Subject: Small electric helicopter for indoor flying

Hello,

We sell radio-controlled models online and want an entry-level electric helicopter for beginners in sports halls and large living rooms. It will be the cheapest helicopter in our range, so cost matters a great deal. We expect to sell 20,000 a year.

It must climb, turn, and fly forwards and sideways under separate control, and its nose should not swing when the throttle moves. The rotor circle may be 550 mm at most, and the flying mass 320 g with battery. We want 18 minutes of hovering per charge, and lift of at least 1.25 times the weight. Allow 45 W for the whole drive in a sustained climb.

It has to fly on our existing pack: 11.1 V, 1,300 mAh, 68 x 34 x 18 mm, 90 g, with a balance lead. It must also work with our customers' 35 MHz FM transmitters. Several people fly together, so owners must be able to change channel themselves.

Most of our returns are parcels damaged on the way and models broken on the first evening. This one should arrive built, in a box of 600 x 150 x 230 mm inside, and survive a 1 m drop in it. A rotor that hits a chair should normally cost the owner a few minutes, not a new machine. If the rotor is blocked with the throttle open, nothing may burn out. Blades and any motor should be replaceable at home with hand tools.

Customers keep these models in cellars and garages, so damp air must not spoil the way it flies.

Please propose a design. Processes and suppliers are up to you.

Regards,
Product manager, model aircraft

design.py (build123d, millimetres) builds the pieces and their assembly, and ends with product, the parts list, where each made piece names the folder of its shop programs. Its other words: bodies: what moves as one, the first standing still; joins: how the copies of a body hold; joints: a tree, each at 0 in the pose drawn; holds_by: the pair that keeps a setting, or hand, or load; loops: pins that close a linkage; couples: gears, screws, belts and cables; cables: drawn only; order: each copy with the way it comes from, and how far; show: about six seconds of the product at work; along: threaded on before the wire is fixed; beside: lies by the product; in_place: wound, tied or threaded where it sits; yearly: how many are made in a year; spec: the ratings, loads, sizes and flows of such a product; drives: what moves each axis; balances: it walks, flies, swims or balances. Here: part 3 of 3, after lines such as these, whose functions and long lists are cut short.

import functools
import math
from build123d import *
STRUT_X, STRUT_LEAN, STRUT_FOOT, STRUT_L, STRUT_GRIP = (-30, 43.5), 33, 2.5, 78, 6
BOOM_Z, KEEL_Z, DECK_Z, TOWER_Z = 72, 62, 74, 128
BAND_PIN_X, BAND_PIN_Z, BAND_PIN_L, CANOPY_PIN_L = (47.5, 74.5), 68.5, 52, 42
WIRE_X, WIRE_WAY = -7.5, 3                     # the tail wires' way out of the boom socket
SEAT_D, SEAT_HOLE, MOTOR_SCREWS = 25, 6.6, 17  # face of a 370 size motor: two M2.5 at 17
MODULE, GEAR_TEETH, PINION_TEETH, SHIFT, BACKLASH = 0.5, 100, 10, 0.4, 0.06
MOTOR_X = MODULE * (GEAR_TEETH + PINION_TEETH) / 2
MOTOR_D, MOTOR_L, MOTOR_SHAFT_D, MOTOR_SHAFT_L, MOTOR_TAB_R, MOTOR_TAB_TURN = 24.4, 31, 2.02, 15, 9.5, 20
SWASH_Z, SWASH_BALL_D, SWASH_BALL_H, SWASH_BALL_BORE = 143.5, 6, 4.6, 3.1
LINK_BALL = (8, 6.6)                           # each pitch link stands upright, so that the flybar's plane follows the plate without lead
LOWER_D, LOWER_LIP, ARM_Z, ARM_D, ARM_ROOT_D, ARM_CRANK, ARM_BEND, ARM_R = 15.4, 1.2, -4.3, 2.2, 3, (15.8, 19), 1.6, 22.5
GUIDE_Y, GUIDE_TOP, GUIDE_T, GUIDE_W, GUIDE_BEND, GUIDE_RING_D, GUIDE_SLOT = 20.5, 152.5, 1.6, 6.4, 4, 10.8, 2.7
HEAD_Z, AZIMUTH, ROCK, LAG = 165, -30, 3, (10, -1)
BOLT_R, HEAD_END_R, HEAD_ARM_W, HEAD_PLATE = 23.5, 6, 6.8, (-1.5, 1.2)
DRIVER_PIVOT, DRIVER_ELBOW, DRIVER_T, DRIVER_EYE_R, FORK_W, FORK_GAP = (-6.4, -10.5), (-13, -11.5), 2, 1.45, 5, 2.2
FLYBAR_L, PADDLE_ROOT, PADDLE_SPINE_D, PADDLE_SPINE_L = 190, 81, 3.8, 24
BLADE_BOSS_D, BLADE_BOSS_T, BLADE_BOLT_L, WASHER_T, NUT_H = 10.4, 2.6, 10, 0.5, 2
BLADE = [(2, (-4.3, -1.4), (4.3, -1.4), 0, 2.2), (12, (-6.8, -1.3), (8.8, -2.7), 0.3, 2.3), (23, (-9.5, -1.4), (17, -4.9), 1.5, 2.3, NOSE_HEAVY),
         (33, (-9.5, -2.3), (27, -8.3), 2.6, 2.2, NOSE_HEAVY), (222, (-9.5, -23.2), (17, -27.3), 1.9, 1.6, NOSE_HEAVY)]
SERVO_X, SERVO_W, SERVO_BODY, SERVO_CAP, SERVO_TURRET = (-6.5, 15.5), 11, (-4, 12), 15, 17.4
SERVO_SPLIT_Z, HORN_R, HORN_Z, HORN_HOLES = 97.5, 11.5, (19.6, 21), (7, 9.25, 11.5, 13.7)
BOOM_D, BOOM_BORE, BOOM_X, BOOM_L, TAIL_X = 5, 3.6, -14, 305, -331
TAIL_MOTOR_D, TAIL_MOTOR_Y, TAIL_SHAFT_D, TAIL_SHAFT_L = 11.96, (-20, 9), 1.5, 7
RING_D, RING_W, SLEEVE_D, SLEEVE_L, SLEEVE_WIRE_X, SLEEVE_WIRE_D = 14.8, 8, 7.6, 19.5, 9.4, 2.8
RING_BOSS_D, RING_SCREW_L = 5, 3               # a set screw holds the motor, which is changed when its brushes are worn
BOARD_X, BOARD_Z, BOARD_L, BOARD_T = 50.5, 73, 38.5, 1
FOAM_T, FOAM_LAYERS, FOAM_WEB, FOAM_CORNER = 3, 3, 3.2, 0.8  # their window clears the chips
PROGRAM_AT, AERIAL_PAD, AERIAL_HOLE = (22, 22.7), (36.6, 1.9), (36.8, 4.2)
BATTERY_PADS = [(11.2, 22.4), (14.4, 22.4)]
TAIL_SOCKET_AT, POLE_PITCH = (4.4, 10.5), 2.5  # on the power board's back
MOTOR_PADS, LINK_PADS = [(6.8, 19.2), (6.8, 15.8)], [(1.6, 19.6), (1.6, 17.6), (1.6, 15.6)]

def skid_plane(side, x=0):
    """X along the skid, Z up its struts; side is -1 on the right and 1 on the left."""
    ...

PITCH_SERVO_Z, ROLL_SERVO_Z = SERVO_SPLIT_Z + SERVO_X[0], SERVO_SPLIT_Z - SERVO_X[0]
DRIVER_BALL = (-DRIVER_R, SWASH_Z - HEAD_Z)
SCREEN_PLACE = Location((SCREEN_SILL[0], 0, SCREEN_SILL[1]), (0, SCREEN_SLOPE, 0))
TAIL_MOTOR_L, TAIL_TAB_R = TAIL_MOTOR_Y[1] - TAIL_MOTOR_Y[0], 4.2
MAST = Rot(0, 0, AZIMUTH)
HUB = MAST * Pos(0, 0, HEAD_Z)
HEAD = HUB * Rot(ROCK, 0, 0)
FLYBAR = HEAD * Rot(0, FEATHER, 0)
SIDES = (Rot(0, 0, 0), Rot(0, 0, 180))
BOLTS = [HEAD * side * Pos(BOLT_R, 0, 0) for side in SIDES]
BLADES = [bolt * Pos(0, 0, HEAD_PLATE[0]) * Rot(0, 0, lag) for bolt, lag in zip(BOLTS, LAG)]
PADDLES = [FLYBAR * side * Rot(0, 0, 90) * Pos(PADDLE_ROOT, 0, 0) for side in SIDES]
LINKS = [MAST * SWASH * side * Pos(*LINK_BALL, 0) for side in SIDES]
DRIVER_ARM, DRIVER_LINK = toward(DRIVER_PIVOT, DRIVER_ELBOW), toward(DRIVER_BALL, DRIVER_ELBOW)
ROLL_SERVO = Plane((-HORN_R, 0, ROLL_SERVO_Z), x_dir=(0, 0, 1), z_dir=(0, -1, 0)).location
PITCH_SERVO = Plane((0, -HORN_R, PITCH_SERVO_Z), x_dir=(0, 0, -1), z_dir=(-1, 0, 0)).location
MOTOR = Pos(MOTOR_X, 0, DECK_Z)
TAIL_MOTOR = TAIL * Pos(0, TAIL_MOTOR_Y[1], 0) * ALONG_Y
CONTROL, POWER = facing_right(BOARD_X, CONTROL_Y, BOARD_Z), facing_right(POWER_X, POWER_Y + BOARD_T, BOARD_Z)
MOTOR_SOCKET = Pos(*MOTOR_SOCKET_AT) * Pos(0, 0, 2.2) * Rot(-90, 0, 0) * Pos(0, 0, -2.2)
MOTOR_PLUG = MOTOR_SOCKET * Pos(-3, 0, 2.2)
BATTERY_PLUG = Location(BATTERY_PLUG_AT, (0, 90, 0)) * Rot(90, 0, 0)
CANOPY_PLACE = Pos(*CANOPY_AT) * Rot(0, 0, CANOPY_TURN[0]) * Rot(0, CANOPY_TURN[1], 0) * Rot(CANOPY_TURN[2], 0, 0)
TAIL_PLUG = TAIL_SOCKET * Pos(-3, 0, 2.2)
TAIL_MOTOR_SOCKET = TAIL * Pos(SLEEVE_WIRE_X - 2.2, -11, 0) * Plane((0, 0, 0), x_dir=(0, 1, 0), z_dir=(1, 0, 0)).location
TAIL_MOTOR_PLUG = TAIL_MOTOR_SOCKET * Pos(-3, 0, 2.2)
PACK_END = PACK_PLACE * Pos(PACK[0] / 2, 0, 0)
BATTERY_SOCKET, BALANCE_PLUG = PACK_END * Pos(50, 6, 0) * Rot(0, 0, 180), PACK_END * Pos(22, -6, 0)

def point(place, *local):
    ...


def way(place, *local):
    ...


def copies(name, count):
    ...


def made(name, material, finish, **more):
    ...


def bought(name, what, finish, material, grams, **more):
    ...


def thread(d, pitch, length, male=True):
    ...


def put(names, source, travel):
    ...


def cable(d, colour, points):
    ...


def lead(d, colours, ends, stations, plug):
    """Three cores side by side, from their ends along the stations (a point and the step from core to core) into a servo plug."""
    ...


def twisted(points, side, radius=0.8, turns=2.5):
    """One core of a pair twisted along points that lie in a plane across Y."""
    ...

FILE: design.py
def from_pad(at):
    """A wire's end in a hole of the power board, and a point just off it."""
    return [point(POWER, *at, z) for z in (0, -3)]


UP, DOWN, RIGHT, LEFT, FORE, AFT = (0, 0, 1), (0, 0, -1), (0, -1, 0), (0, 1, 0), (1, 0, 0), (-1, 0, 0)
BLACK, WHITE, CARBON = "black plastic", "white plastic", "#2b2b2d plastic"
MAIN_MOTOR, TAIL_MOTOR_NAME = "brushed motor 370 size 11.1 V 35 W, knurled 2 mm shaft", "brushed motor 12 x 29 mm 11.1 V 10 W, knurled 1.5 mm shaft"
SERVO = "micro servo 8 g, 5 V, 0.08 N m, with horn"
SPAN, BAR = way(HUB, 1, 0, 0), way(FLYBAR, 0, 1, 0)
HORN_MID = sum(HORN_Z) / 2
SERVO_TRAVEL, ROCK_TRAVEL, LAG_TRAVEL = 30, 15, (-130, 114)

SERVO_COLOURS, SERVO_CORE, TAIL_CORE, POWER_CORE = ("#f08a1c", "#d8302a", "#6b4636"), 1.1, 0.9, 1.5
RED, BLUE = "#d42a28", "#2c48a8"


def tail_wire(s):
    """From the socket beside the tail motor into the mount, along the inside of the boom, out under the servos and over the boards into its plug."""
    z, core = BOOM_Z + s * 0.5, lambda *points: [(x, y, z + s * 0.8) for x, y, z in points]
    hole = TAIL_X + SLEEVE_WIRE_X
    return [point(TAIL_MOTOR_SOCKET, 3, s * POLE_PITCH / 2, 2.2), (hole - 0.1, -5.5, z), (hole, -2, z), (hole + 0.55, -0.55, z), (hole + 2, 0, z),
            (hole + 12, 0, z), (BOOM_X - 10, 0, z), (WIRE_X - 3, s * 0.5, BOOM_Z), (WIRE_X - 0.3, s * 0.5, BOOM_Z - 1.8), (WIRE_X, s * 0.5, BOOM_Z - 5), (WIRE_X + 1 - s, -4, 64), (-2 - 2 * s, -10, 63.4),
            *core((2.5 - s, -14, 69.5), *SLEEVE_RUN, (36, -18.6, 92.6), (43.7, -14, 94.8), (47.5, -7, 96), (49.5 - s, -2, 98.4), (52.5 + s, 4, 99.6), (55 + s, 11, 99)),
            *(point(TAIL_PLUG, -out, s * POLE_PITCH / 2, up) for out, up in ((7.5, 11), (9.5, 4.6), (7.5, 0.6), (4, 0)))]


SLEEVE_RUN = [(6, -15.6, 74.6), (12, -18, 80), (21.7, -19.5, 85), (28, -19.5, 88.4)]
BATTERY_RUN = [(65, 9.6, 97.6), (70, 9.4, 99.8), (76, 8.6, 101), (83.5, 8, 101.4), (90, 8, 96), (91, 8.5, 89)]
AERIAL_RUN = [*(point(CONTROL, *at, z) for at, z in ((AERIAL_PAD, BOARD_T), (((AERIAL_PAD[0] + AERIAL_HOLE[0]) / 2, 3), BOARD_T + 1), (AERIAL_HOLE, BOARD_T - 0.2), (AERIAL_HOLE, 0))),
              *(point(CONTROL, AERIAL_HOLE[0], y, -0.7) for y in (3.2, 0.4, -3.6)), (87, -6, 65.4), (85.8, -9, 59.6), (80.5, -10, 47.5), (68.3, -10, 22.4), (57, -9, 6.5), (51.5, -10.6, 1.8),
              *((x, y, 0.5) for x, y in [(46, -15), (34.6, -31.6), (21.7, -43), (0.8, -45.2), (-22, -42), (-54.5, -32.6), (-77.6, -20), (-104.4, -4.9), (-113.7, 22.5), (-129, 58), (-148, 85.5), (-162, 90.5), (-171.6, 81)])]
motor_tab = lambda turn: point(MOTOR * Rot(0, 0, MOTOR_TAB_TURN + turn), MOTOR_TAB_R, 0, MOTOR_L + 2.4)

# Rails: 11.1 V from the pack, 3 A in hover and under 7 A at most, through the battery plug (which is the only switch), the twisted pair and fuse F1, 7 A;
#        5 V, 0.2 A on average and 1 A at most, from step-down converter U1 on the power board (2 A, 0.6 W lost at 1 A), through the link lead to the control board and on to the servos.
# Main motor: 2.2 A in hover, 5 A peak, low-side MOSFET Q1 over a shunt on the power board, through the motor plug and socket.
# Tail motor: 0.6 A in hover, 1.2 A peak, fuse F2, 1.5 A, and low-side MOSFET Q2 over a shunt, through the tail plug, the red and blue wires inside the boom and a second plug beside the motor.
# Roll and pitch servo: own driver and potentiometer, 5 V and pulses from the control board, each through its three-core lead.
# Gyro, trimmers and receiver sit on the control board; the aerial is the thin red wire, threaded through the board for relief.
# The pack's balance lead serves the charger only, which watches each cell through it.
# The power board's controller reads both shunts and the pack. It stops a blocked motor, works the rotor's speed out from volts and amperes and holds it to 1,700 rpm, with only 5 s above 1,500 rpm in any 25 s,
# and in flight lets the rotor's torque rise to 0.15 N m at most, which the tail can match. The motors stay off until the throttle has been shut, and on a lost signal.
CABLES = [
    *lead(SERVO_CORE, SERVO_COLOURS, [[(SERVO_W / 2 - HORN_R, -7.5 + k * SERVO_CORE, 100)] for k in (-1, 0, 1)],
          [((0.5, -9, 102), (0, -1.1, 0)), ((7.5, -11.5, 107.6), (0, -1.1, 0)), ((13.4, -13, 104), (0.6, -0.9, 0)), ((16.6, -14, 93), (1.1, 0, 0)), ((19.8, -15.4, 85), (0.8, 0, 0.8)),
           ((28, -19, 82.4), (0, 0, 1.1)), ((41.6, -23, 85.6), (0, 0, 1.1)), ((51.5, -24.6, 88.4), (0, 0, 1.5))], "roll"),
    *lead(SERVO_CORE, SERVO_COLOURS, [[(-SERVO_BODY[0], -9 + k * SERVO_CORE, 95.5)] for k in (-1, 0, 1)],
          [((9.5, -9, 95), (0, -1.1, 0)), ((13.4, -11, 85), (0.6, -0.9, 0)), ((19.5, -15, 77), (0.5, -0.5, 0.8)), ((29, -20, 75.4), (0, 0, 1.1)), ((40, -25.4, 77), (0, 0, 1.1)), ((51.5, -26.6, 80.6), (0, 0, 1.5))], "pitch"),
    *lead(SERVO_CORE, SERVO_COLOURS, [from_pad(at) for at in LINK_PADS],
          [((50, 8, 90.6), (0, 0, 1.6)), ((47.6, 2, 91.4), (0, 0, 1.2)), ((46.6, -7, 92), (0.6, 0, 0.9)), ((44.4, -13.5, 87), (1.1, 0, 0)), ((42.8, -18.4, 80.6), (0.8, 0, 0.8)), ((48.4, -22.6, 78.6), (0, 0, 1.4))], "link"),
    *(cable(TAIL_CORE, colour, tail_wire(s)) for s, colour in ((1, RED), (-1, BLUE))),
    *(cable(TAIL_CORE, colour, [(TAIL_X + 0.8, TAIL_MOTOR_Y[0] - 1.4, BOOM_Z + s * TAIL_TAB_R), (TAIL_X + 5.5, TAIL_MOTOR_Y[0] - 1.8, BOOM_Z + s * 3.2),
                                (TAIL_X + 8.6, TAIL_MOTOR_Y[0] - 0.9, BOOM_Z + s * 1.9), point(TAIL_MOTOR_PLUG, -4, s * POLE_PITCH / 2, 0)]) for s, colour in ((1, RED), (-1, BLUE))),
    *(cable(1.7, "#303234", [(x, y, z + s * 0.8) for x, y, z in SLEEVE_RUN]) for s in (1, -1)),
    *(cable(POWER_CORE, colour, [*from_pad(pad), *twisted(BATTERY_RUN, s)[1:], point(BATTERY_PLUG, -9, s * 1.25, 0)]) for s, colour, pad in zip((1, -1), (RED, "black"), BATTERY_PADS)),
    *(cable(POWER_CORE, colour, [*from_pad(pad), (56.4, 11.2, 93.2 + s * 2.4), point(MOTOR_SOCKET, 3, -s * 1.25, 2.2)]) for s, colour, pad in zip((1, -1), (RED, "black"), MOTOR_PADS)),
    cable(POWER_CORE, RED, [motor_tab(0), (35.6, 1, 106.6), (31, 6.6, 106.4), (28.4, 13, 105), (30, 15.2, 100.4), (34.4, 13, 98.2), point(MOTOR_PLUG, -7, -1.25, 0)]),
    cable(POWER_CORE, "black", [motor_tab(180), (16, -1, 106.6), (15, 5.4, 103.6), (20, 12.4, 98.6), (28, 14.6, 95.8), (34.4, 12.8, 95.4), point(MOTOR_PLUG, -7, 1.25, 0)]),
    *(cable(POWER_CORE, colour, [point(PACK_END, 0, 6 - s * 1.25, 7), *(point(BATTERY_SOCKET, x, s * 1.25, z) for x, z in ((28, 4), (5, 2.2)))]) for s, colour in ((1, RED), (-1, "black"))),
    *(cable(SERVO_CORE, colour, [point(PACK_END, 0, (k - 1.5) * 1.5 - 6, 7), *(point(BALANCE_PLUG, x, (k - 1.5) * POLE_PITCH, z) for x, z in ((-11, 3.4), (-3.75, 2)))]) for k, colour in enumerate(("black", BLUE, "white", RED))),
    cable(0.8, "#f0401c", AERIAL_RUN),
]

product = {
    "name": "Electric model helicopter",
    "yearly": 20000,
    # A flight pack has no cut-out of its own, which would take the controls away in the air: the fuse and the controller guard it in use, the charger through its balance lead
    "pieces": {
        **made("Frame", "PA6-GF30", BLACK), **made("Skid", "PA6-GF30", BLACK), **made("Swash guide", "PA6", BLACK),
        **made("Mast bush", "sintered steel", "steel"), **made("Mast", "alloy steel 42CrMo4", "steel"),
        **made("Mast collar", "free-cutting steel 11SMnPb30", "blackened steel"), **made("Main gear", "acetal (POM)", WHITE), **made("Pinion", "brass C360", "brass"),
        **made("Swash ball", "acetal (POM)", "light grey plastic"), **made("Upper swash ring", "PA6", BLACK), **made("Lower swash ring", "PA6", BLACK),
        **made("Guide roller", "free-cutting steel 11SMnPb30", "blackened steel"), **made("Hub", "PA6-GF30", BLACK), **made("Rotor head", "PA6", BLACK), **made("Driver arm", "acetal (POM)", BLACK), **made("Driver link", "acetal (POM)", BLACK),
        **made("Paddle lever", "PA6", BLACK), **made("Flybar collar", "free-cutting steel 11SMnPb30", "nickel"), **made("Pitch link", "acetal (POM)", BLACK), **made("Ball socket", "PA6", BLACK),
        **made("Paddle", "PA6", BLACK), **made("Paddle collar", "free-cutting steel 11SMnPb30", "nickel"), **made("Main blade", "ABS", WHITE),
        **made("Roll pushrod", "stainless spring steel 301", "stainless steel"), **made("Pitch pushrod", "stainless spring steel 301", "stainless steel"),
        **made("Tail mount", "aluminium A380", "aluminium"), **made("Tail propeller", "PA6", "#2f8fe6 plastic"), **made("Tail fin", "ABS", BLACK), **made("Fin clamp", "PA6", BLACK),
        **made("Battery holder", "PA6", BLACK),
        **made("Control board", "FR4", "green"), **made("Power board", "FR4", "green"), **made("Foam spacer", "foam", WHITE), **made("Foam tape", "foam", WHITE),
        **made("Left canopy half", "foam", WHITE), **made("Right canopy half", "foam", WHITE), **made("Windscreen", "PET", "clear"),
        **bought("Strut", f"pultruded carbon rod 2 x {STRUT_L}", "#4a4642 plastic", "carbon fibre", 0.38),
        **bought("Band pin", f"pultruded carbon rod 2 x {BAND_PIN_L}", CARBON, "carbon fibre", 0.25),
        **bought("Canopy pin", f"pultruded carbon rod 2 x {CANOPY_PIN_L}", CARBON, "carbon fibre", 0.2),
        **bought("Canopy grommet", "rubber canopy grommet 1.8 x 5 x 4", "black rubber", "rubber", 0.07),
        **bought("Flybar", f"pultruded carbon rod 2 x {FLYBAR_L}", CARBON, "carbon fibre", 0.92),
        **bought("Tail boom", f"pultruded carbon tube 5 x 3.6 x {BOOM_L}", "#38383b plastic", "carbon fibre", 4.5),
        **bought("Pin sleeve", "silicone tube 1.5 x 3.5", "light grey rubber", "silicone", 0.03),
        **bought("Wire grommet", "silicone grommet sleeve 2 x 2.8", "#2a2030 rubber", "silicone", 0.01),
        **bought("Aerial sleeve", "adhesive-lined heat-shrink sleeve 0.8 x 1.4", "#f0401c rubber", "rubber", 0.01),
        **bought("Battery band", "rubber band 19 x 4", "#d2a23c rubber", "rubber", 0.2),
        **bought("Main motor", MAIN_MOTOR, "zinc steel", "steel", 33, threads=[{"male": False, "d": 2.5, "pitch": 0.45, "from": [s * MOTOR_SCREWS / 2, 0, 0], "to": [s * MOTOR_SCREWS / 2, 0, 4]} for s in (-1, 1)]),

        **bought("Main motor armature", MAIN_MOTOR, "copper", "steel", 16),
        **bought("Tail motor", TAIL_MOTOR_NAME, "zinc steel", "steel", 9), **bought("Tail motor shaft", TAIL_MOTOR_NAME, "steel", "steel", 3.5),
        **bought("Motor capacitor", "ceramic disc capacitor 47 nF 50 V", "#3f7fe0 plastic", "ceramic", 0.2),
        **bought("Tail capacitor", "ceramic disc capacitor 10 nF 50 V", "#e08a1e plastic", "ceramic", 0.15),
        **bought("Servo", SERVO, "#1488b8 plastic", "PC", 7.2), **bought("Servo horn", SERVO, "#d9dc2a plastic", "PA6", 0.6),
        **bought("Swash bearing inner", "ball bearing MR128 8 x 12 x 3.5", "steel", "steel", 0.45), **bought("Swash bearing outer", "ball bearing MR128 8 x 12 x 3.5", "steel", "steel", 0.6),
        **bought("Head bearing inner", "ball bearing MR52 2 x 5 x 2.5", "steel", "steel", 0.07), **bought("Head bearing outer", "ball bearing MR52 2 x 5 x 2.5", "steel", "steel", 0.13),
        "Motor screw": {"bought": "ISO7045 M2.5x5"}, "Mast collar screw": {"bought": "ISO4026 M2x2.5"}, "Tail motor screw": {"bought": f"ISO4026 M2x{RING_SCREW_L}", "finish": "stainless steel"},
        "Flybar collar screw": {"bought": "ISO4026 M1.6x4", "finish": "stainless steel"},
        "Paddle screw": {"bought": "ISO4026 M1.6x2.5", "finish": "stainless steel"}, "Blade washer": {"bought": "NYLON M2.5"},
        **bought("Gear pin", "slotted spring pin ISO 8752 1 x 8", "blackened steel", "spring steel", 0.03), **bought("Hub pin", "slotted spring pin ISO 8752 1 x 6", "blackened steel", "spring steel", 0.02),
        **bought("Driver pin", "slotted spring pin ISO 8752 1 x 5", "blackened steel", "spring steel", 0.02),
        **bought("Horn screw", "thread-forming pan screw 2 x 4", "zinc steel", "steel", 0.14, threads=thread(2, -0.6, -4)),
        **bought("Fin screw", "thread-forming pan screw 1.4 x 5", "zinc steel", "steel", 0.07, threads=thread(1.4, -0.45, -5)),
        **bought("Blade bolt", f"nylon cheese head screw M2.5 x {BLADE_BOLT_L}", WHITE, "PA6", 0.1, threads=thread(2.5, 0.45, -BLADE_BOLT_L)),
        **bought("Blade nut", "nylon hexagon nut M2.5", WHITE, "PA6", 0.04, threads=thread(2.5, 0.45, NUT_H, male=False)),
        **bought("Servo header", "pin header 3 x 2.54", BLACK, "PBT-GF30", 0.15), **bought("Servo plug", "servo plug 3 pole 2.54, 3 A", BLACK, "PA6", 0.3),
        **bought("Programming header", "pin header 4 x 2.54", "dark grey plastic", "PBT-GF30", 0.2),
        **bought("Trimmer", "trimming potentiometer 6 mm 10k", "#efe9d8 plastic", "PA6", 0.3), **bought("Receiver coil", "tuned coil 5 mm 455 kHz", "#d8d8d2 plastic", "brass", 0.4),
        **bought("Ceramic filter", "ceramic filter 455 kHz", "#2e3032 plastic", "ceramic", 1), **bought("Gyro", "piezo rate gyro ENC-03R 8 x 4 x 2, 2.7 to 5.25 V, 300 deg/s", "#3a3836 plastic", "ceramic", 0.2),
        **bought("Crystal socket", "socket for a plug-in crystal, 2 pole 4.88", BLACK, "PBT-GF30", 0.15),
        **bought("Channel crystal", "plug-in receiver crystal, 35 MHz band, third overtone", BLACK, "steel", 0.5),
        **bought("Electrolytic capacitor", "electrolytic capacitor 220 uF 10 V", "#17171c plastic", "aluminium", 0.5),
        **bought("Motor socket", "cable socket 2 pole 7 A", "#ece4d0 plastic", "PA6", 0.3), **bought("Motor plug", "cable plug 2 pole 7 A", "#ece4d0 plastic", "PA6", 0.5),
        **bought("Tail socket", "board socket 2 pole 2.5, 3 A", "#ece4d0 plastic", "PA6", 0.2), **bought("Tail plug", "cable plug 2 pole 2.5, 3 A", "#ece4d0 plastic", "PA6", 0.2),
        **bought("Tail motor socket", "cable socket 2 pole 2.5, 3 A", "#ece4d0 plastic", "PA6", 0.2),
        **bought("Balance plug", "balance plug JST XH 4 pole", WHITE, "PA6", 0.4),
        **bought("Battery plug", "battery plug 2 pole 7 A", BLACK, "PA6", 0.5), **bought("Battery socket", "battery socket 2 pole 7 A", BLACK, "PA6", 0.5),
        **bought("Battery", "lithium polymer flight battery 11.1 V 1300 mAh with balance lead", "light grey plastic", "lithium polymer", 90),
    },
    "bodies": {
        "frame": ["Frame-1"],
        "mast": ["Mast-1", "Main gear-1", "Gear pin-1", "Mast collar-1", "Mast collar screw-1", "Hub-1", "Hub pin-1", *copies("Head bearing inner", 2), "Driver pin-1"],
        "armature": ["Main motor armature-1", "Pinion-1"],
        "head": ["Rotor head-1", *copies("Head bearing outer", 2), *copies("Blade bolt", 2), *copies("Blade washer", 2), *copies("Blade nut", 2)],
        "flybar": ["Flybar-1", *(c for name in ("Paddle lever", "Flybar collar", "Flybar collar screw", "Paddle", "Paddle collar", "Paddle screw") for c in copies(name, 2))],
        "front blade": ["Main blade-1"], "rear blade": ["Main blade-2"],
        "swash ball": ["Swash ball-1"], "guide roller": ["Guide roller-1"],
        "upper ring": ["Upper swash ring-1", "Swash bearing inner-1"], "lower ring": ["Lower swash ring-1", "Swash bearing outer-1"],
        "front link": ["Pitch link-1"], "rear link": ["Pitch link-2"],
        "driver arm": ["Driver arm-1"], "driver link": ["Driver link-1", "Driver pin-2"],
        "roll horn": ["Servo horn-1", "Horn screw-1"], "pitch horn": ["Servo horn-2", "Horn screw-2"],
        "roll rod": ["Roll pushrod-1", "Ball socket-1"], "pitch rod": ["Pitch pushrod-1", "Ball socket-2"],
        "tail rotor": ["Tail motor shaft-1", "Tail propeller-1"],
    },
    "joins": [
        # The boom is glued in a jig that holds the tail motor's ring level
        *([c, "Frame-1", "glue"] for c in [*copies("Strut", 4), "Band pin-1", "Canopy pin-1", "Swash guide-1", "Tail boom-1", *copies("Servo", 2), "Foam tape-1"]),
        *([f"Strut-{k + 1}", f"Skid-{k // 2 + 1}", "glue"] for k in range(4)),
        *([c, "Frame-1", "press"] for c in copies("Mast bush", 2)),
        *([c, "Band pin-1", "press"] for c in copies("Pin sleeve", 2)), *([c, "Band pin-1", "rests"] for c in copies("Battery band", 2)),
        *([c, "Main motor-1", "solder"] for c in copies("Motor capacitor", 2)), ["Tail capacitor-1", "Tail motor-1", "solder"],
        # Gear and hub are pushed on and located by the press; their pins carry the torque and the lift
        ["Pinion-1", "Main motor armature-1", "press"], ["Main gear-1", "Mast-1", "press"], ["Gear pin-1", "Mast-1", "press"],
        ["Hub-1", "Mast-1", "press"], ["Hub pin-1", "Mast-1", "press"], ["Driver pin-1", "Hub-1", "press"], ["Driver pin-2", "Driver link-1", "press"],
        *([c, "Hub-1", "press"] for c in copies("Head bearing inner", 2)), *([c, "Rotor head-1", "snap"] for c in copies("Head bearing outer", 2)),
        ["Swash bearing inner-1", "Upper swash ring-1", "snap"], ["Swash bearing outer-1", "Lower swash ring-1", "snap"],
        *([f"{piece}-{k}", f"{collar}-{k}", "glue"] for piece, collar in (("Paddle lever", "Flybar collar"), ("Paddle", "Paddle collar")) for k in (1, 2)),
        *([c, "Flybar-1", "glue"] for c in copies("Paddle", 2)),  # the screw holds the paddle's pitch while the glue sets; the glue takes the pull
        *([f"Blade nut-{k}", f"Blade bolt-{k}", "glue"] for k in (1, 2)),  # a drop of lacquer, once the blade's friction is set
        ["Roll pushrod-1", "Ball socket-1", "glue"], ["Pitch pushrod-1", "Ball socket-2", "glue"],
        # The grommet is only snug, and is kept in by its own bend
        ["Tail mount-1", "Tail boom-1", "glue"], ["Wire grommet-1", "Tail mount-1", "press"], ["Tail propeller-1", "Tail motor shaft-1", "press"],
        *([c, "Tail boom-1", "clamp"] for c in copies("Fin clamp", 2)),
        ["Control board-1", "Foam spacer-1", "glue"], ["Foam spacer-1", "Foam spacer-2", "glue"], ["Foam spacer-2", "Foam spacer-3", "glue"], ["Foam spacer-3", "Power board-1", "glue"],
        *([c, "Foam tape-1", "glue"] for c in copies("Foam spacer", FOAM_LAYERS)),
        *([c, "Control board-1", "solder"] for c in [*copies("Servo header", 3), *copies("Trimmer", 2), "Receiver coil-1", "Ceramic filter-1", "Gyro-1", "Crystal socket-1", "Electrolytic capacitor-1"]),
        ["Channel crystal-1", "Crystal socket-1", "press"], ["Tail socket-1", "Power board-1", "solder"], ["Tail plug-1", "Tail socket-1", "press"], ["Tail plug-2", "Tail motor socket-1", "press"],
        *([f"Foam tape-{k}", c, "glue"] for k in (2, 3) for c in ("Battery-1", "Battery holder-1")),
        *([f"Servo plug-{k}", f"Servo header-{k}", "press"] for k in (1, 2, 3)),
        ["Aerial sleeve-1", "Foam spacer-1", "glue"], ["Programming header-1", "Power board-1", "solder"], ["Motor plug-1", "Motor socket-1", "press"],
        ["Left canopy half-1", "Right canopy half-1", "glue"], ["Windscreen-1", "Left canopy half-1", "glue"], ["Windscreen-1", "Right canopy half-1", "glue"],
        ["Canopy grommet-1", "Left canopy half-1", "glue"], ["Canopy grommet-2", "Right canopy half-1", "glue"],
    ],
    "joints": [
        {"name": "main rotor", "type": "hinge", "on": "frame", "moves": "mast", "at": [0, 0, TOWER_Z], "axis": DOWN},
        {"name": "main motor", "type": "hinge", "on": "frame", "moves": "armature", "at": [MOTOR_X, 0, DECK_Z], "axis": DOWN},
        {"name": "tail rotor", "type": "hinge", "on": "frame", "moves": "tail rotor", "at": point(TAIL_MOTOR, 0, 0, 0), "axis": RIGHT},
        # The servos could turn 45 degrees each way; the mixer holds both together to 30, which gives the swashplate its whole 15
        {"name": "roll servo", "type": "hinge", "on": "frame", "moves": "roll horn", "at": point(ROLL_SERVO, 0, 0, SERVO_CAP), "axis": RIGHT, "range": [-SERVO_TRAVEL, SERVO_TRAVEL]},
        {"name": "pitch servo", "type": "hinge", "on": "frame", "moves": "pitch horn", "at": point(PITCH_SERVO, 0, 0, SERVO_CAP), "axis": FORE, "range": [-SERVO_TRAVEL, SERVO_TRAVEL]},
        # The head rocks freely: in flight the flybar's spin and the air on the paddles hold it
        {"name": "head rock", "type": "hinge", "on": "mast", "moves": "head", "at": [0, 0, HEAD_Z], "axis": SPAN, "range": [-ROCK_TRAVEL - ROCK, ROCK_TRAVEL - ROCK], "holds_by": "load"},
        {"name": "paddle pitch", "type": "hinge", "on": "head", "moves": "flybar", "at": [0, 0, HEAD_Z], "axis": BAR},
        # Back, a blade swings until it meets its pitch link; forward it would fold 6 degrees further, to the flybar's collar
        *({"name": f"{end} blade lag", "type": "hinge", "on": "head", "moves": f"{end} blade", "at": point(bolt, 0, 0, HEAD_PLATE[0] - BLADE_BOSS_T / 2), "axis": way(bolt, 0, 0, 1),
           "range": [end_angle - LAG[k] for end_angle in LAG_TRAVEL], "holds_by": [f"Main blade-{k + 1}", "Rotor head-1"]} for k, (end, bolt) in enumerate(zip(("front", "rear"), BOLTS))),
        # The swashplate hangs on its pitch links and the roller in its slot; neither float has stops, and the ranges are what the links let them do
        {"name": "swash float", "type": "slide", "on": "mast", "moves": "swash ball", "at": [0, 0, SWASH_Z], "axis": UP, "range": [-0.5, 0.5]},
        {"name": "swash tilt", "type": "ball", "on": "swash ball", "moves": "upper ring", "at": [0, 0, SWASH_Z], "axis": UP},
        {"name": "swash bearing", "type": "hinge", "on": "upper ring", "moves": "lower ring", "at": [0, 0, SWASH_Z + ARM_Z], "axis": UP},
        *({"name": f"{end} link", "type": "ball", "on": "upper ring", "moves": f"{end} link", "at": point(link, 0, 0, 0), "axis": UP} for end, link in zip(("front", "rear"), LINKS)),
        {"name": "roller float", "type": "slide", "on": "lower ring", "moves": "guide roller", "at": [0, GUIDE_Y, SWASH_Z + ARM_Z], "axis": LEFT, "range": [-1, 2]},
        {"name": "driver", "type": "hinge", "on": "mast", "moves": "driver arm", "at": point(HUB, 0, *DRIVER_PIVOT), "axis": SPAN},
        {"name": "driver elbow", "type": "hinge", "on": "driver arm", "moves": "driver link", "at": point(HUB, 0, *DRIVER_ELBOW), "axis": SPAN},
        {"name": "roll rod", "type": "ball", "on": "lower ring", "moves": "roll rod", "at": [0, -ARM_R, SWASH_Z], "axis": RIGHT},
        {"name": "pitch rod", "type": "ball", "on": "lower ring", "moves": "pitch rod", "at": [-ARM_R, 0, SWASH_Z], "axis": AFT},
    ],
    "loops": [
        *({"between": [f"{end} link", "flybar"], "type": "ball", "at": point(FLYBAR * side, *LINK_BALL, 0), "axis": SPAN} for end, side in zip(("front", "rear"), SIDES)),
        {"between": ["driver link", "upper ring"], "type": "ball", "at": point(HUB, 0, *DRIVER_BALL), "axis": way(HUB, 0, 1, 0)},
        # Each pushrod ends in a Z bend, loose enough in the horn's hole to swivel like a ball
        {"between": ["roll rod", "roll horn"], "type": "ball", "at": [0, -HORN_MID, ROLL_SERVO_Z], "axis": RIGHT},
        {"between": ["pitch rod", "pitch horn"], "type": "ball", "at": [-HORN_MID, 0, PITCH_SERVO_Z], "axis": AFT},
        {"between": ["frame", "guide roller"], "type": "slot", "at": [0, GUIDE_Y, SWASH_Z + ARM_Z], "axis": LEFT, "along": UP},
    ],
    "couples": [{"follows": "main motor", "drive": "main rotor", "ratio": -GEAR_TEETH / PINION_TEETH, "between": ["Pinion-1", "Main gear-1"]}],
    # Hover, 2.8 N: main rotor 1,400 rpm and 0.085 N m; tail rotor 0.26 N at 10,300 rpm and 0.003 N m.
    # Full climb, 4.1 N: main rotor 1,700 rpm and 0.124 N m; the tail needs 0.38 N (0.45 N while the rotor gathers speed), and gives 0.55 N at 15,000 rpm and 0.006 N m.
    "drives": [
        {"joint": "main rotor", "by": ["Main motor-1", "Main motor armature-1"], "rated": 0.13, "peak": 0.22, "speed": 10200},
        {"joint": "tail rotor", "by": ["Tail motor-1", "Tail motor shaft-1"], "rated": 0.003, "peak": 0.006, "speed": 90000},
        {"joint": "roll servo", "by": ["Servo-1", "Servo horn-1"], "rated": 0.04, "peak": 0.08, "speed": 500},
        {"joint": "pitch servo", "by": ["Servo-2", "Servo horn-2"], "rated": 0.04, "peak": 0.08, "speed": 500},
    ],
    "balances": True,
    "beside": ["Left canopy half-1", "Right canopy half-1", "Windscreen-1", *copies("Canopy grommet", 2),
               "Battery-1", "Foam tape-2", "Foam tape-3", "Battery holder-1", "Battery socket-1", "Balance plug-1"],
    "cables": CABLES,
    "order": [
        {"put": ["Frame-1"]},
        put("Mast bush-1", UP, 6), put("Mast bush-2", DOWN, 6), put("Swash guide-1", UP, 8),
        put(["Band pin-1", "Canopy pin-1"], RIGHT, 50),
        *(step for k, side in enumerate((-1, 1)) for step in (
            put(copies("Strut", 4)[2 * k:2 * k + 2], -skid_plane(side).z_dir, 15), put(f"Skid-{k + 1}", -skid_plane(side).z_dir, 15))),
        {"group": "main motor", "steps": [{"put": ["Main motor-1", "Main motor armature-1"]}, put("Pinion-1", DOWN, 12), put(copies("Motor capacitor", 2), UP, 10)]},
        # The motor screws stay slack until the gear is in and the backlash is set; the rear one is then reached through the gear
        put("@main motor", UP, 25), put(copies("Motor screw", 2), DOWN, 25),
        {"group": "mast", "steps": [{"put": ["Mast-1"]}, put("Main gear-1", DOWN, 15), put("Gear pin-1", SPAN, 12)]},
        put("@mast", DOWN, 115), put("Mast collar-1", UP, 35), put("Mast collar screw-1", way(MAST, 0, 1, 0), 6),
        # The tail wires are drawn through grommet, mount, boom and frame before these are glued; cables have no step
        {"group": "tail", "steps": [
            {"put": ["Tail boom-1"]}, put("Tail mount-1", AFT, 12), {"put": ["Wire grommet-1"], "in_place": "threaded"}, put(["Tail motor-1", "Tail motor shaft-1"], RIGHT, 25), put("Tail motor screw-1", AFT, 6),
            put("Tail capacitor-1", RIGHT, 6), put("Tail fin-1", LEFT, 10), put(copies("Fin clamp", 2), RIGHT, 10), put(copies("Fin screw", 4), RIGHT, 10), put("Tail propeller-1", LEFT, 10)]},
        put("@tail", AFT, 25),
        {"group": "tail connector", "steps": [{"put": ["Tail motor socket-1"]}, put("Tail plug-2", RIGHT, 8)]}, put("@tail connector", RIGHT, 10),
        {"group": "pitch servo", "steps": [{"put": ["Servo-2", "Servo horn-2"]}, put("Horn screw-2", AFT, 8)]}, put("@pitch servo", RIGHT, 25),
        {"group": "roll servo", "steps": [{"put": ["Servo-1", "Servo horn-1"]}, put("Horn screw-1", RIGHT, 8)]}, put("@roll servo", AFT, 20),
        {"group": "swashplate", "steps": [{"put": ["Lower swash ring-1"]}, put(["Swash bearing outer-1", "Swash bearing inner-1"], UP, 8), put("Upper swash ring-1", UP, 10), put("Swash ball-1", UP, 8), put("Guide roller-1", LEFT, 10)]},
        put("@swashplate", UP, 30),
        {"group": "hub", "steps": [
            {"put": ["Hub-1"]}, *(put([f"Head bearing inner-{k + 1}", f"Head bearing outer-{k + 1}"], way(HUB * side, 1, 0, 0), 6) for k, side in enumerate(SIDES)),
            put("Driver arm-1", way(HUB, 0, -1, 0), 8), put("Driver pin-1", SPAN, 8)]},
        put("@hub", UP, 12), put("Hub pin-1", SPAN, 8),
        put("Driver link-1", way(DRIVER_LINK, 0, -1, 0), 8), put("Driver pin-2", SPAN, 8),
        {"group": "head", "steps": [{"put": ["Rotor head-1"]}, put("Flybar-1", BAR, 105), *(step for k, side in enumerate(SIDES) for step in (
            {"group": f"lever {k + 1}", "steps": [{"put": [f"Paddle lever-{k + 1}"]}, put(f"Flybar collar-{k + 1}", way(FLYBAR * side, 0, 1, 0), 6)]},
            put(f"@lever {k + 1}", way(FLYBAR * side, 0, 1, 0), 100), put(f"Flybar collar screw-{k + 1}", way(FLYBAR, 0, 0, 1), 6),
            {"group": f"paddle {k + 1}", "steps": [{"put": [f"Paddle-{k + 1}"]}, put(f"Paddle collar-{k + 1}", way(FLYBAR, 0, 0, 1), 6)]},
            put(f"@paddle {k + 1}", way(FLYBAR * side, 0, 1, 0), 20), put(f"Paddle screw-{k + 1}", way(FLYBAR, 0, 0, 1), 6)))]},
        put("@head", way(HEAD, 0, 0, 1), 12),
        *(put(f"Pitch link-{k + 1}", way(HUB * side, 1, 0, 0), 4) for k, side in enumerate(SIDES)),
        # Each pushrod is glued into its socket first, hooked into the horn, and swung up to snap on its ball
        put("Ball socket-1", RIGHT, 5), put("Ball socket-2", AFT, 5),
        {"put": ["Roll pushrod-1", "Pitch pushrod-1"], "in_place": "threaded"},
        put("Foam tape-1", UP, 10),
        {"group": "boards", "steps": [
            {"put": ["Control board-1"]}, put([*copies("Servo header", 3), *copies("Trimmer", 2), "Receiver coil-1", "Ceramic filter-1", "Crystal socket-1", "Electrolytic capacitor-1"], RIGHT, 10),
            put("Gyro-1", LEFT, 5), put("Aerial sleeve-1", LEFT, 5),
            *(put(c, LEFT, 10) for c in copies("Foam spacer", FOAM_LAYERS)),
            {"group": "power board", "steps": [{"put": ["Power board-1"]}, put("Programming header-1", RIGHT, 8), put("Tail socket-1", LEFT, 5)]}, put("@power board", LEFT, 10)]},
        put("@boards", UP, 30), put([*copies("Servo plug", 3), "Channel crystal-1"], RIGHT, 10), put(["Tail plug-1", "Battery plug-1"], LEFT, 10),
        {"group": "motor connector", "steps": [{"put": ["Motor socket-1"]}, put("Motor plug-1", AFT, 8)]}, put("@motor connector", LEFT, 10),
        put("Battery band-1", RIGHT, 20), put("Battery band-2", LEFT, 20), put("Pin sleeve-1", LEFT, 8), put("Pin sleeve-2", RIGHT, 8),
        put(copies("Main blade", 2), way(HEAD, 0, 0, -1), 2), put(copies("Blade bolt", 2), way(HEAD, 0, 0, 1), 10),
        put(copies("Blade washer", 2), way(HEAD, 0, 0, -1), 6), put(copies("Blade nut", 2), way(HEAD, 0, 0, -1), 6),
        {"group": "pack", "steps": [{"put": ["Battery-1"]}, put(["Foam tape-2", "Foam tape-3"], UP, 5), put("Battery holder-1", UP, 25)]},
        put("@pack", LEFT, 60), put(["Battery socket-1", "Balance plug-1"], UP, 10),
        {"group": "right half", "steps": [{"put": ["Right canopy half-1"]}, put("Canopy grommet-2", way(CANOPY_PLACE, 0, 1, 0), 8)]},
        {"group": "canopy", "steps": [
            {"put": ["Left canopy half-1"]}, put("Canopy grommet-1", way(CANOPY_PLACE, 0, -1, 0), 8), put("@right half", way(CANOPY_PLACE, 0, -1, 0), 20), put("Windscreen-1", way(CANOPY_PLACE * SCREEN_PLACE, 0, 0, 1), 50)]},
        put("@canopy", (-0.3, -1, 0.1), 120),
    ],
    "show": [{"move": {"main rotor": 432 * (k + 1), "tail rotor": 1296 * (k + 1), "pitch servo": pitch, "roll servo": roll, "head rock": rock - ROCK}, "seconds": 1.2, "steady": True}
             for k, (pitch, roll, rock) in enumerate([(0, 0, 0), (25, 0, 4), (-25, 0, -4), (0, 25, 0), (0, -25, ROCK)])],
    # A running blade is pulled nearly straight: its pull and its lift then leave 80 N mm at the root.
    "spec": {"grams": 290, "volts": 11.1, "watts": 45, "run_hours": 0.3,
             "loads": [*({"on": f"Main blade-{k + 1}", "newtons": 41, "way": way(place, 1, 0, 0.06), "at": point(place, BLADE[3][0], 0, -1.4)} for k, place in enumerate(BLADES)),
                       *({"on": f"Paddle-{k + 1}", "newtons": 10, "way": way(place, 1, 0, 0), "at": point(place, PADDLE_SPINE_L, 0, 0)} for k, place in enumerate(PADDLES)),
                       {"joint": "main rotor", "newton_metres": 0.22}, {"joint": "roll servo", "newton_metres": 0.08}, {"joint": "pitch servo", "newton_metres": 0.08}]},
}
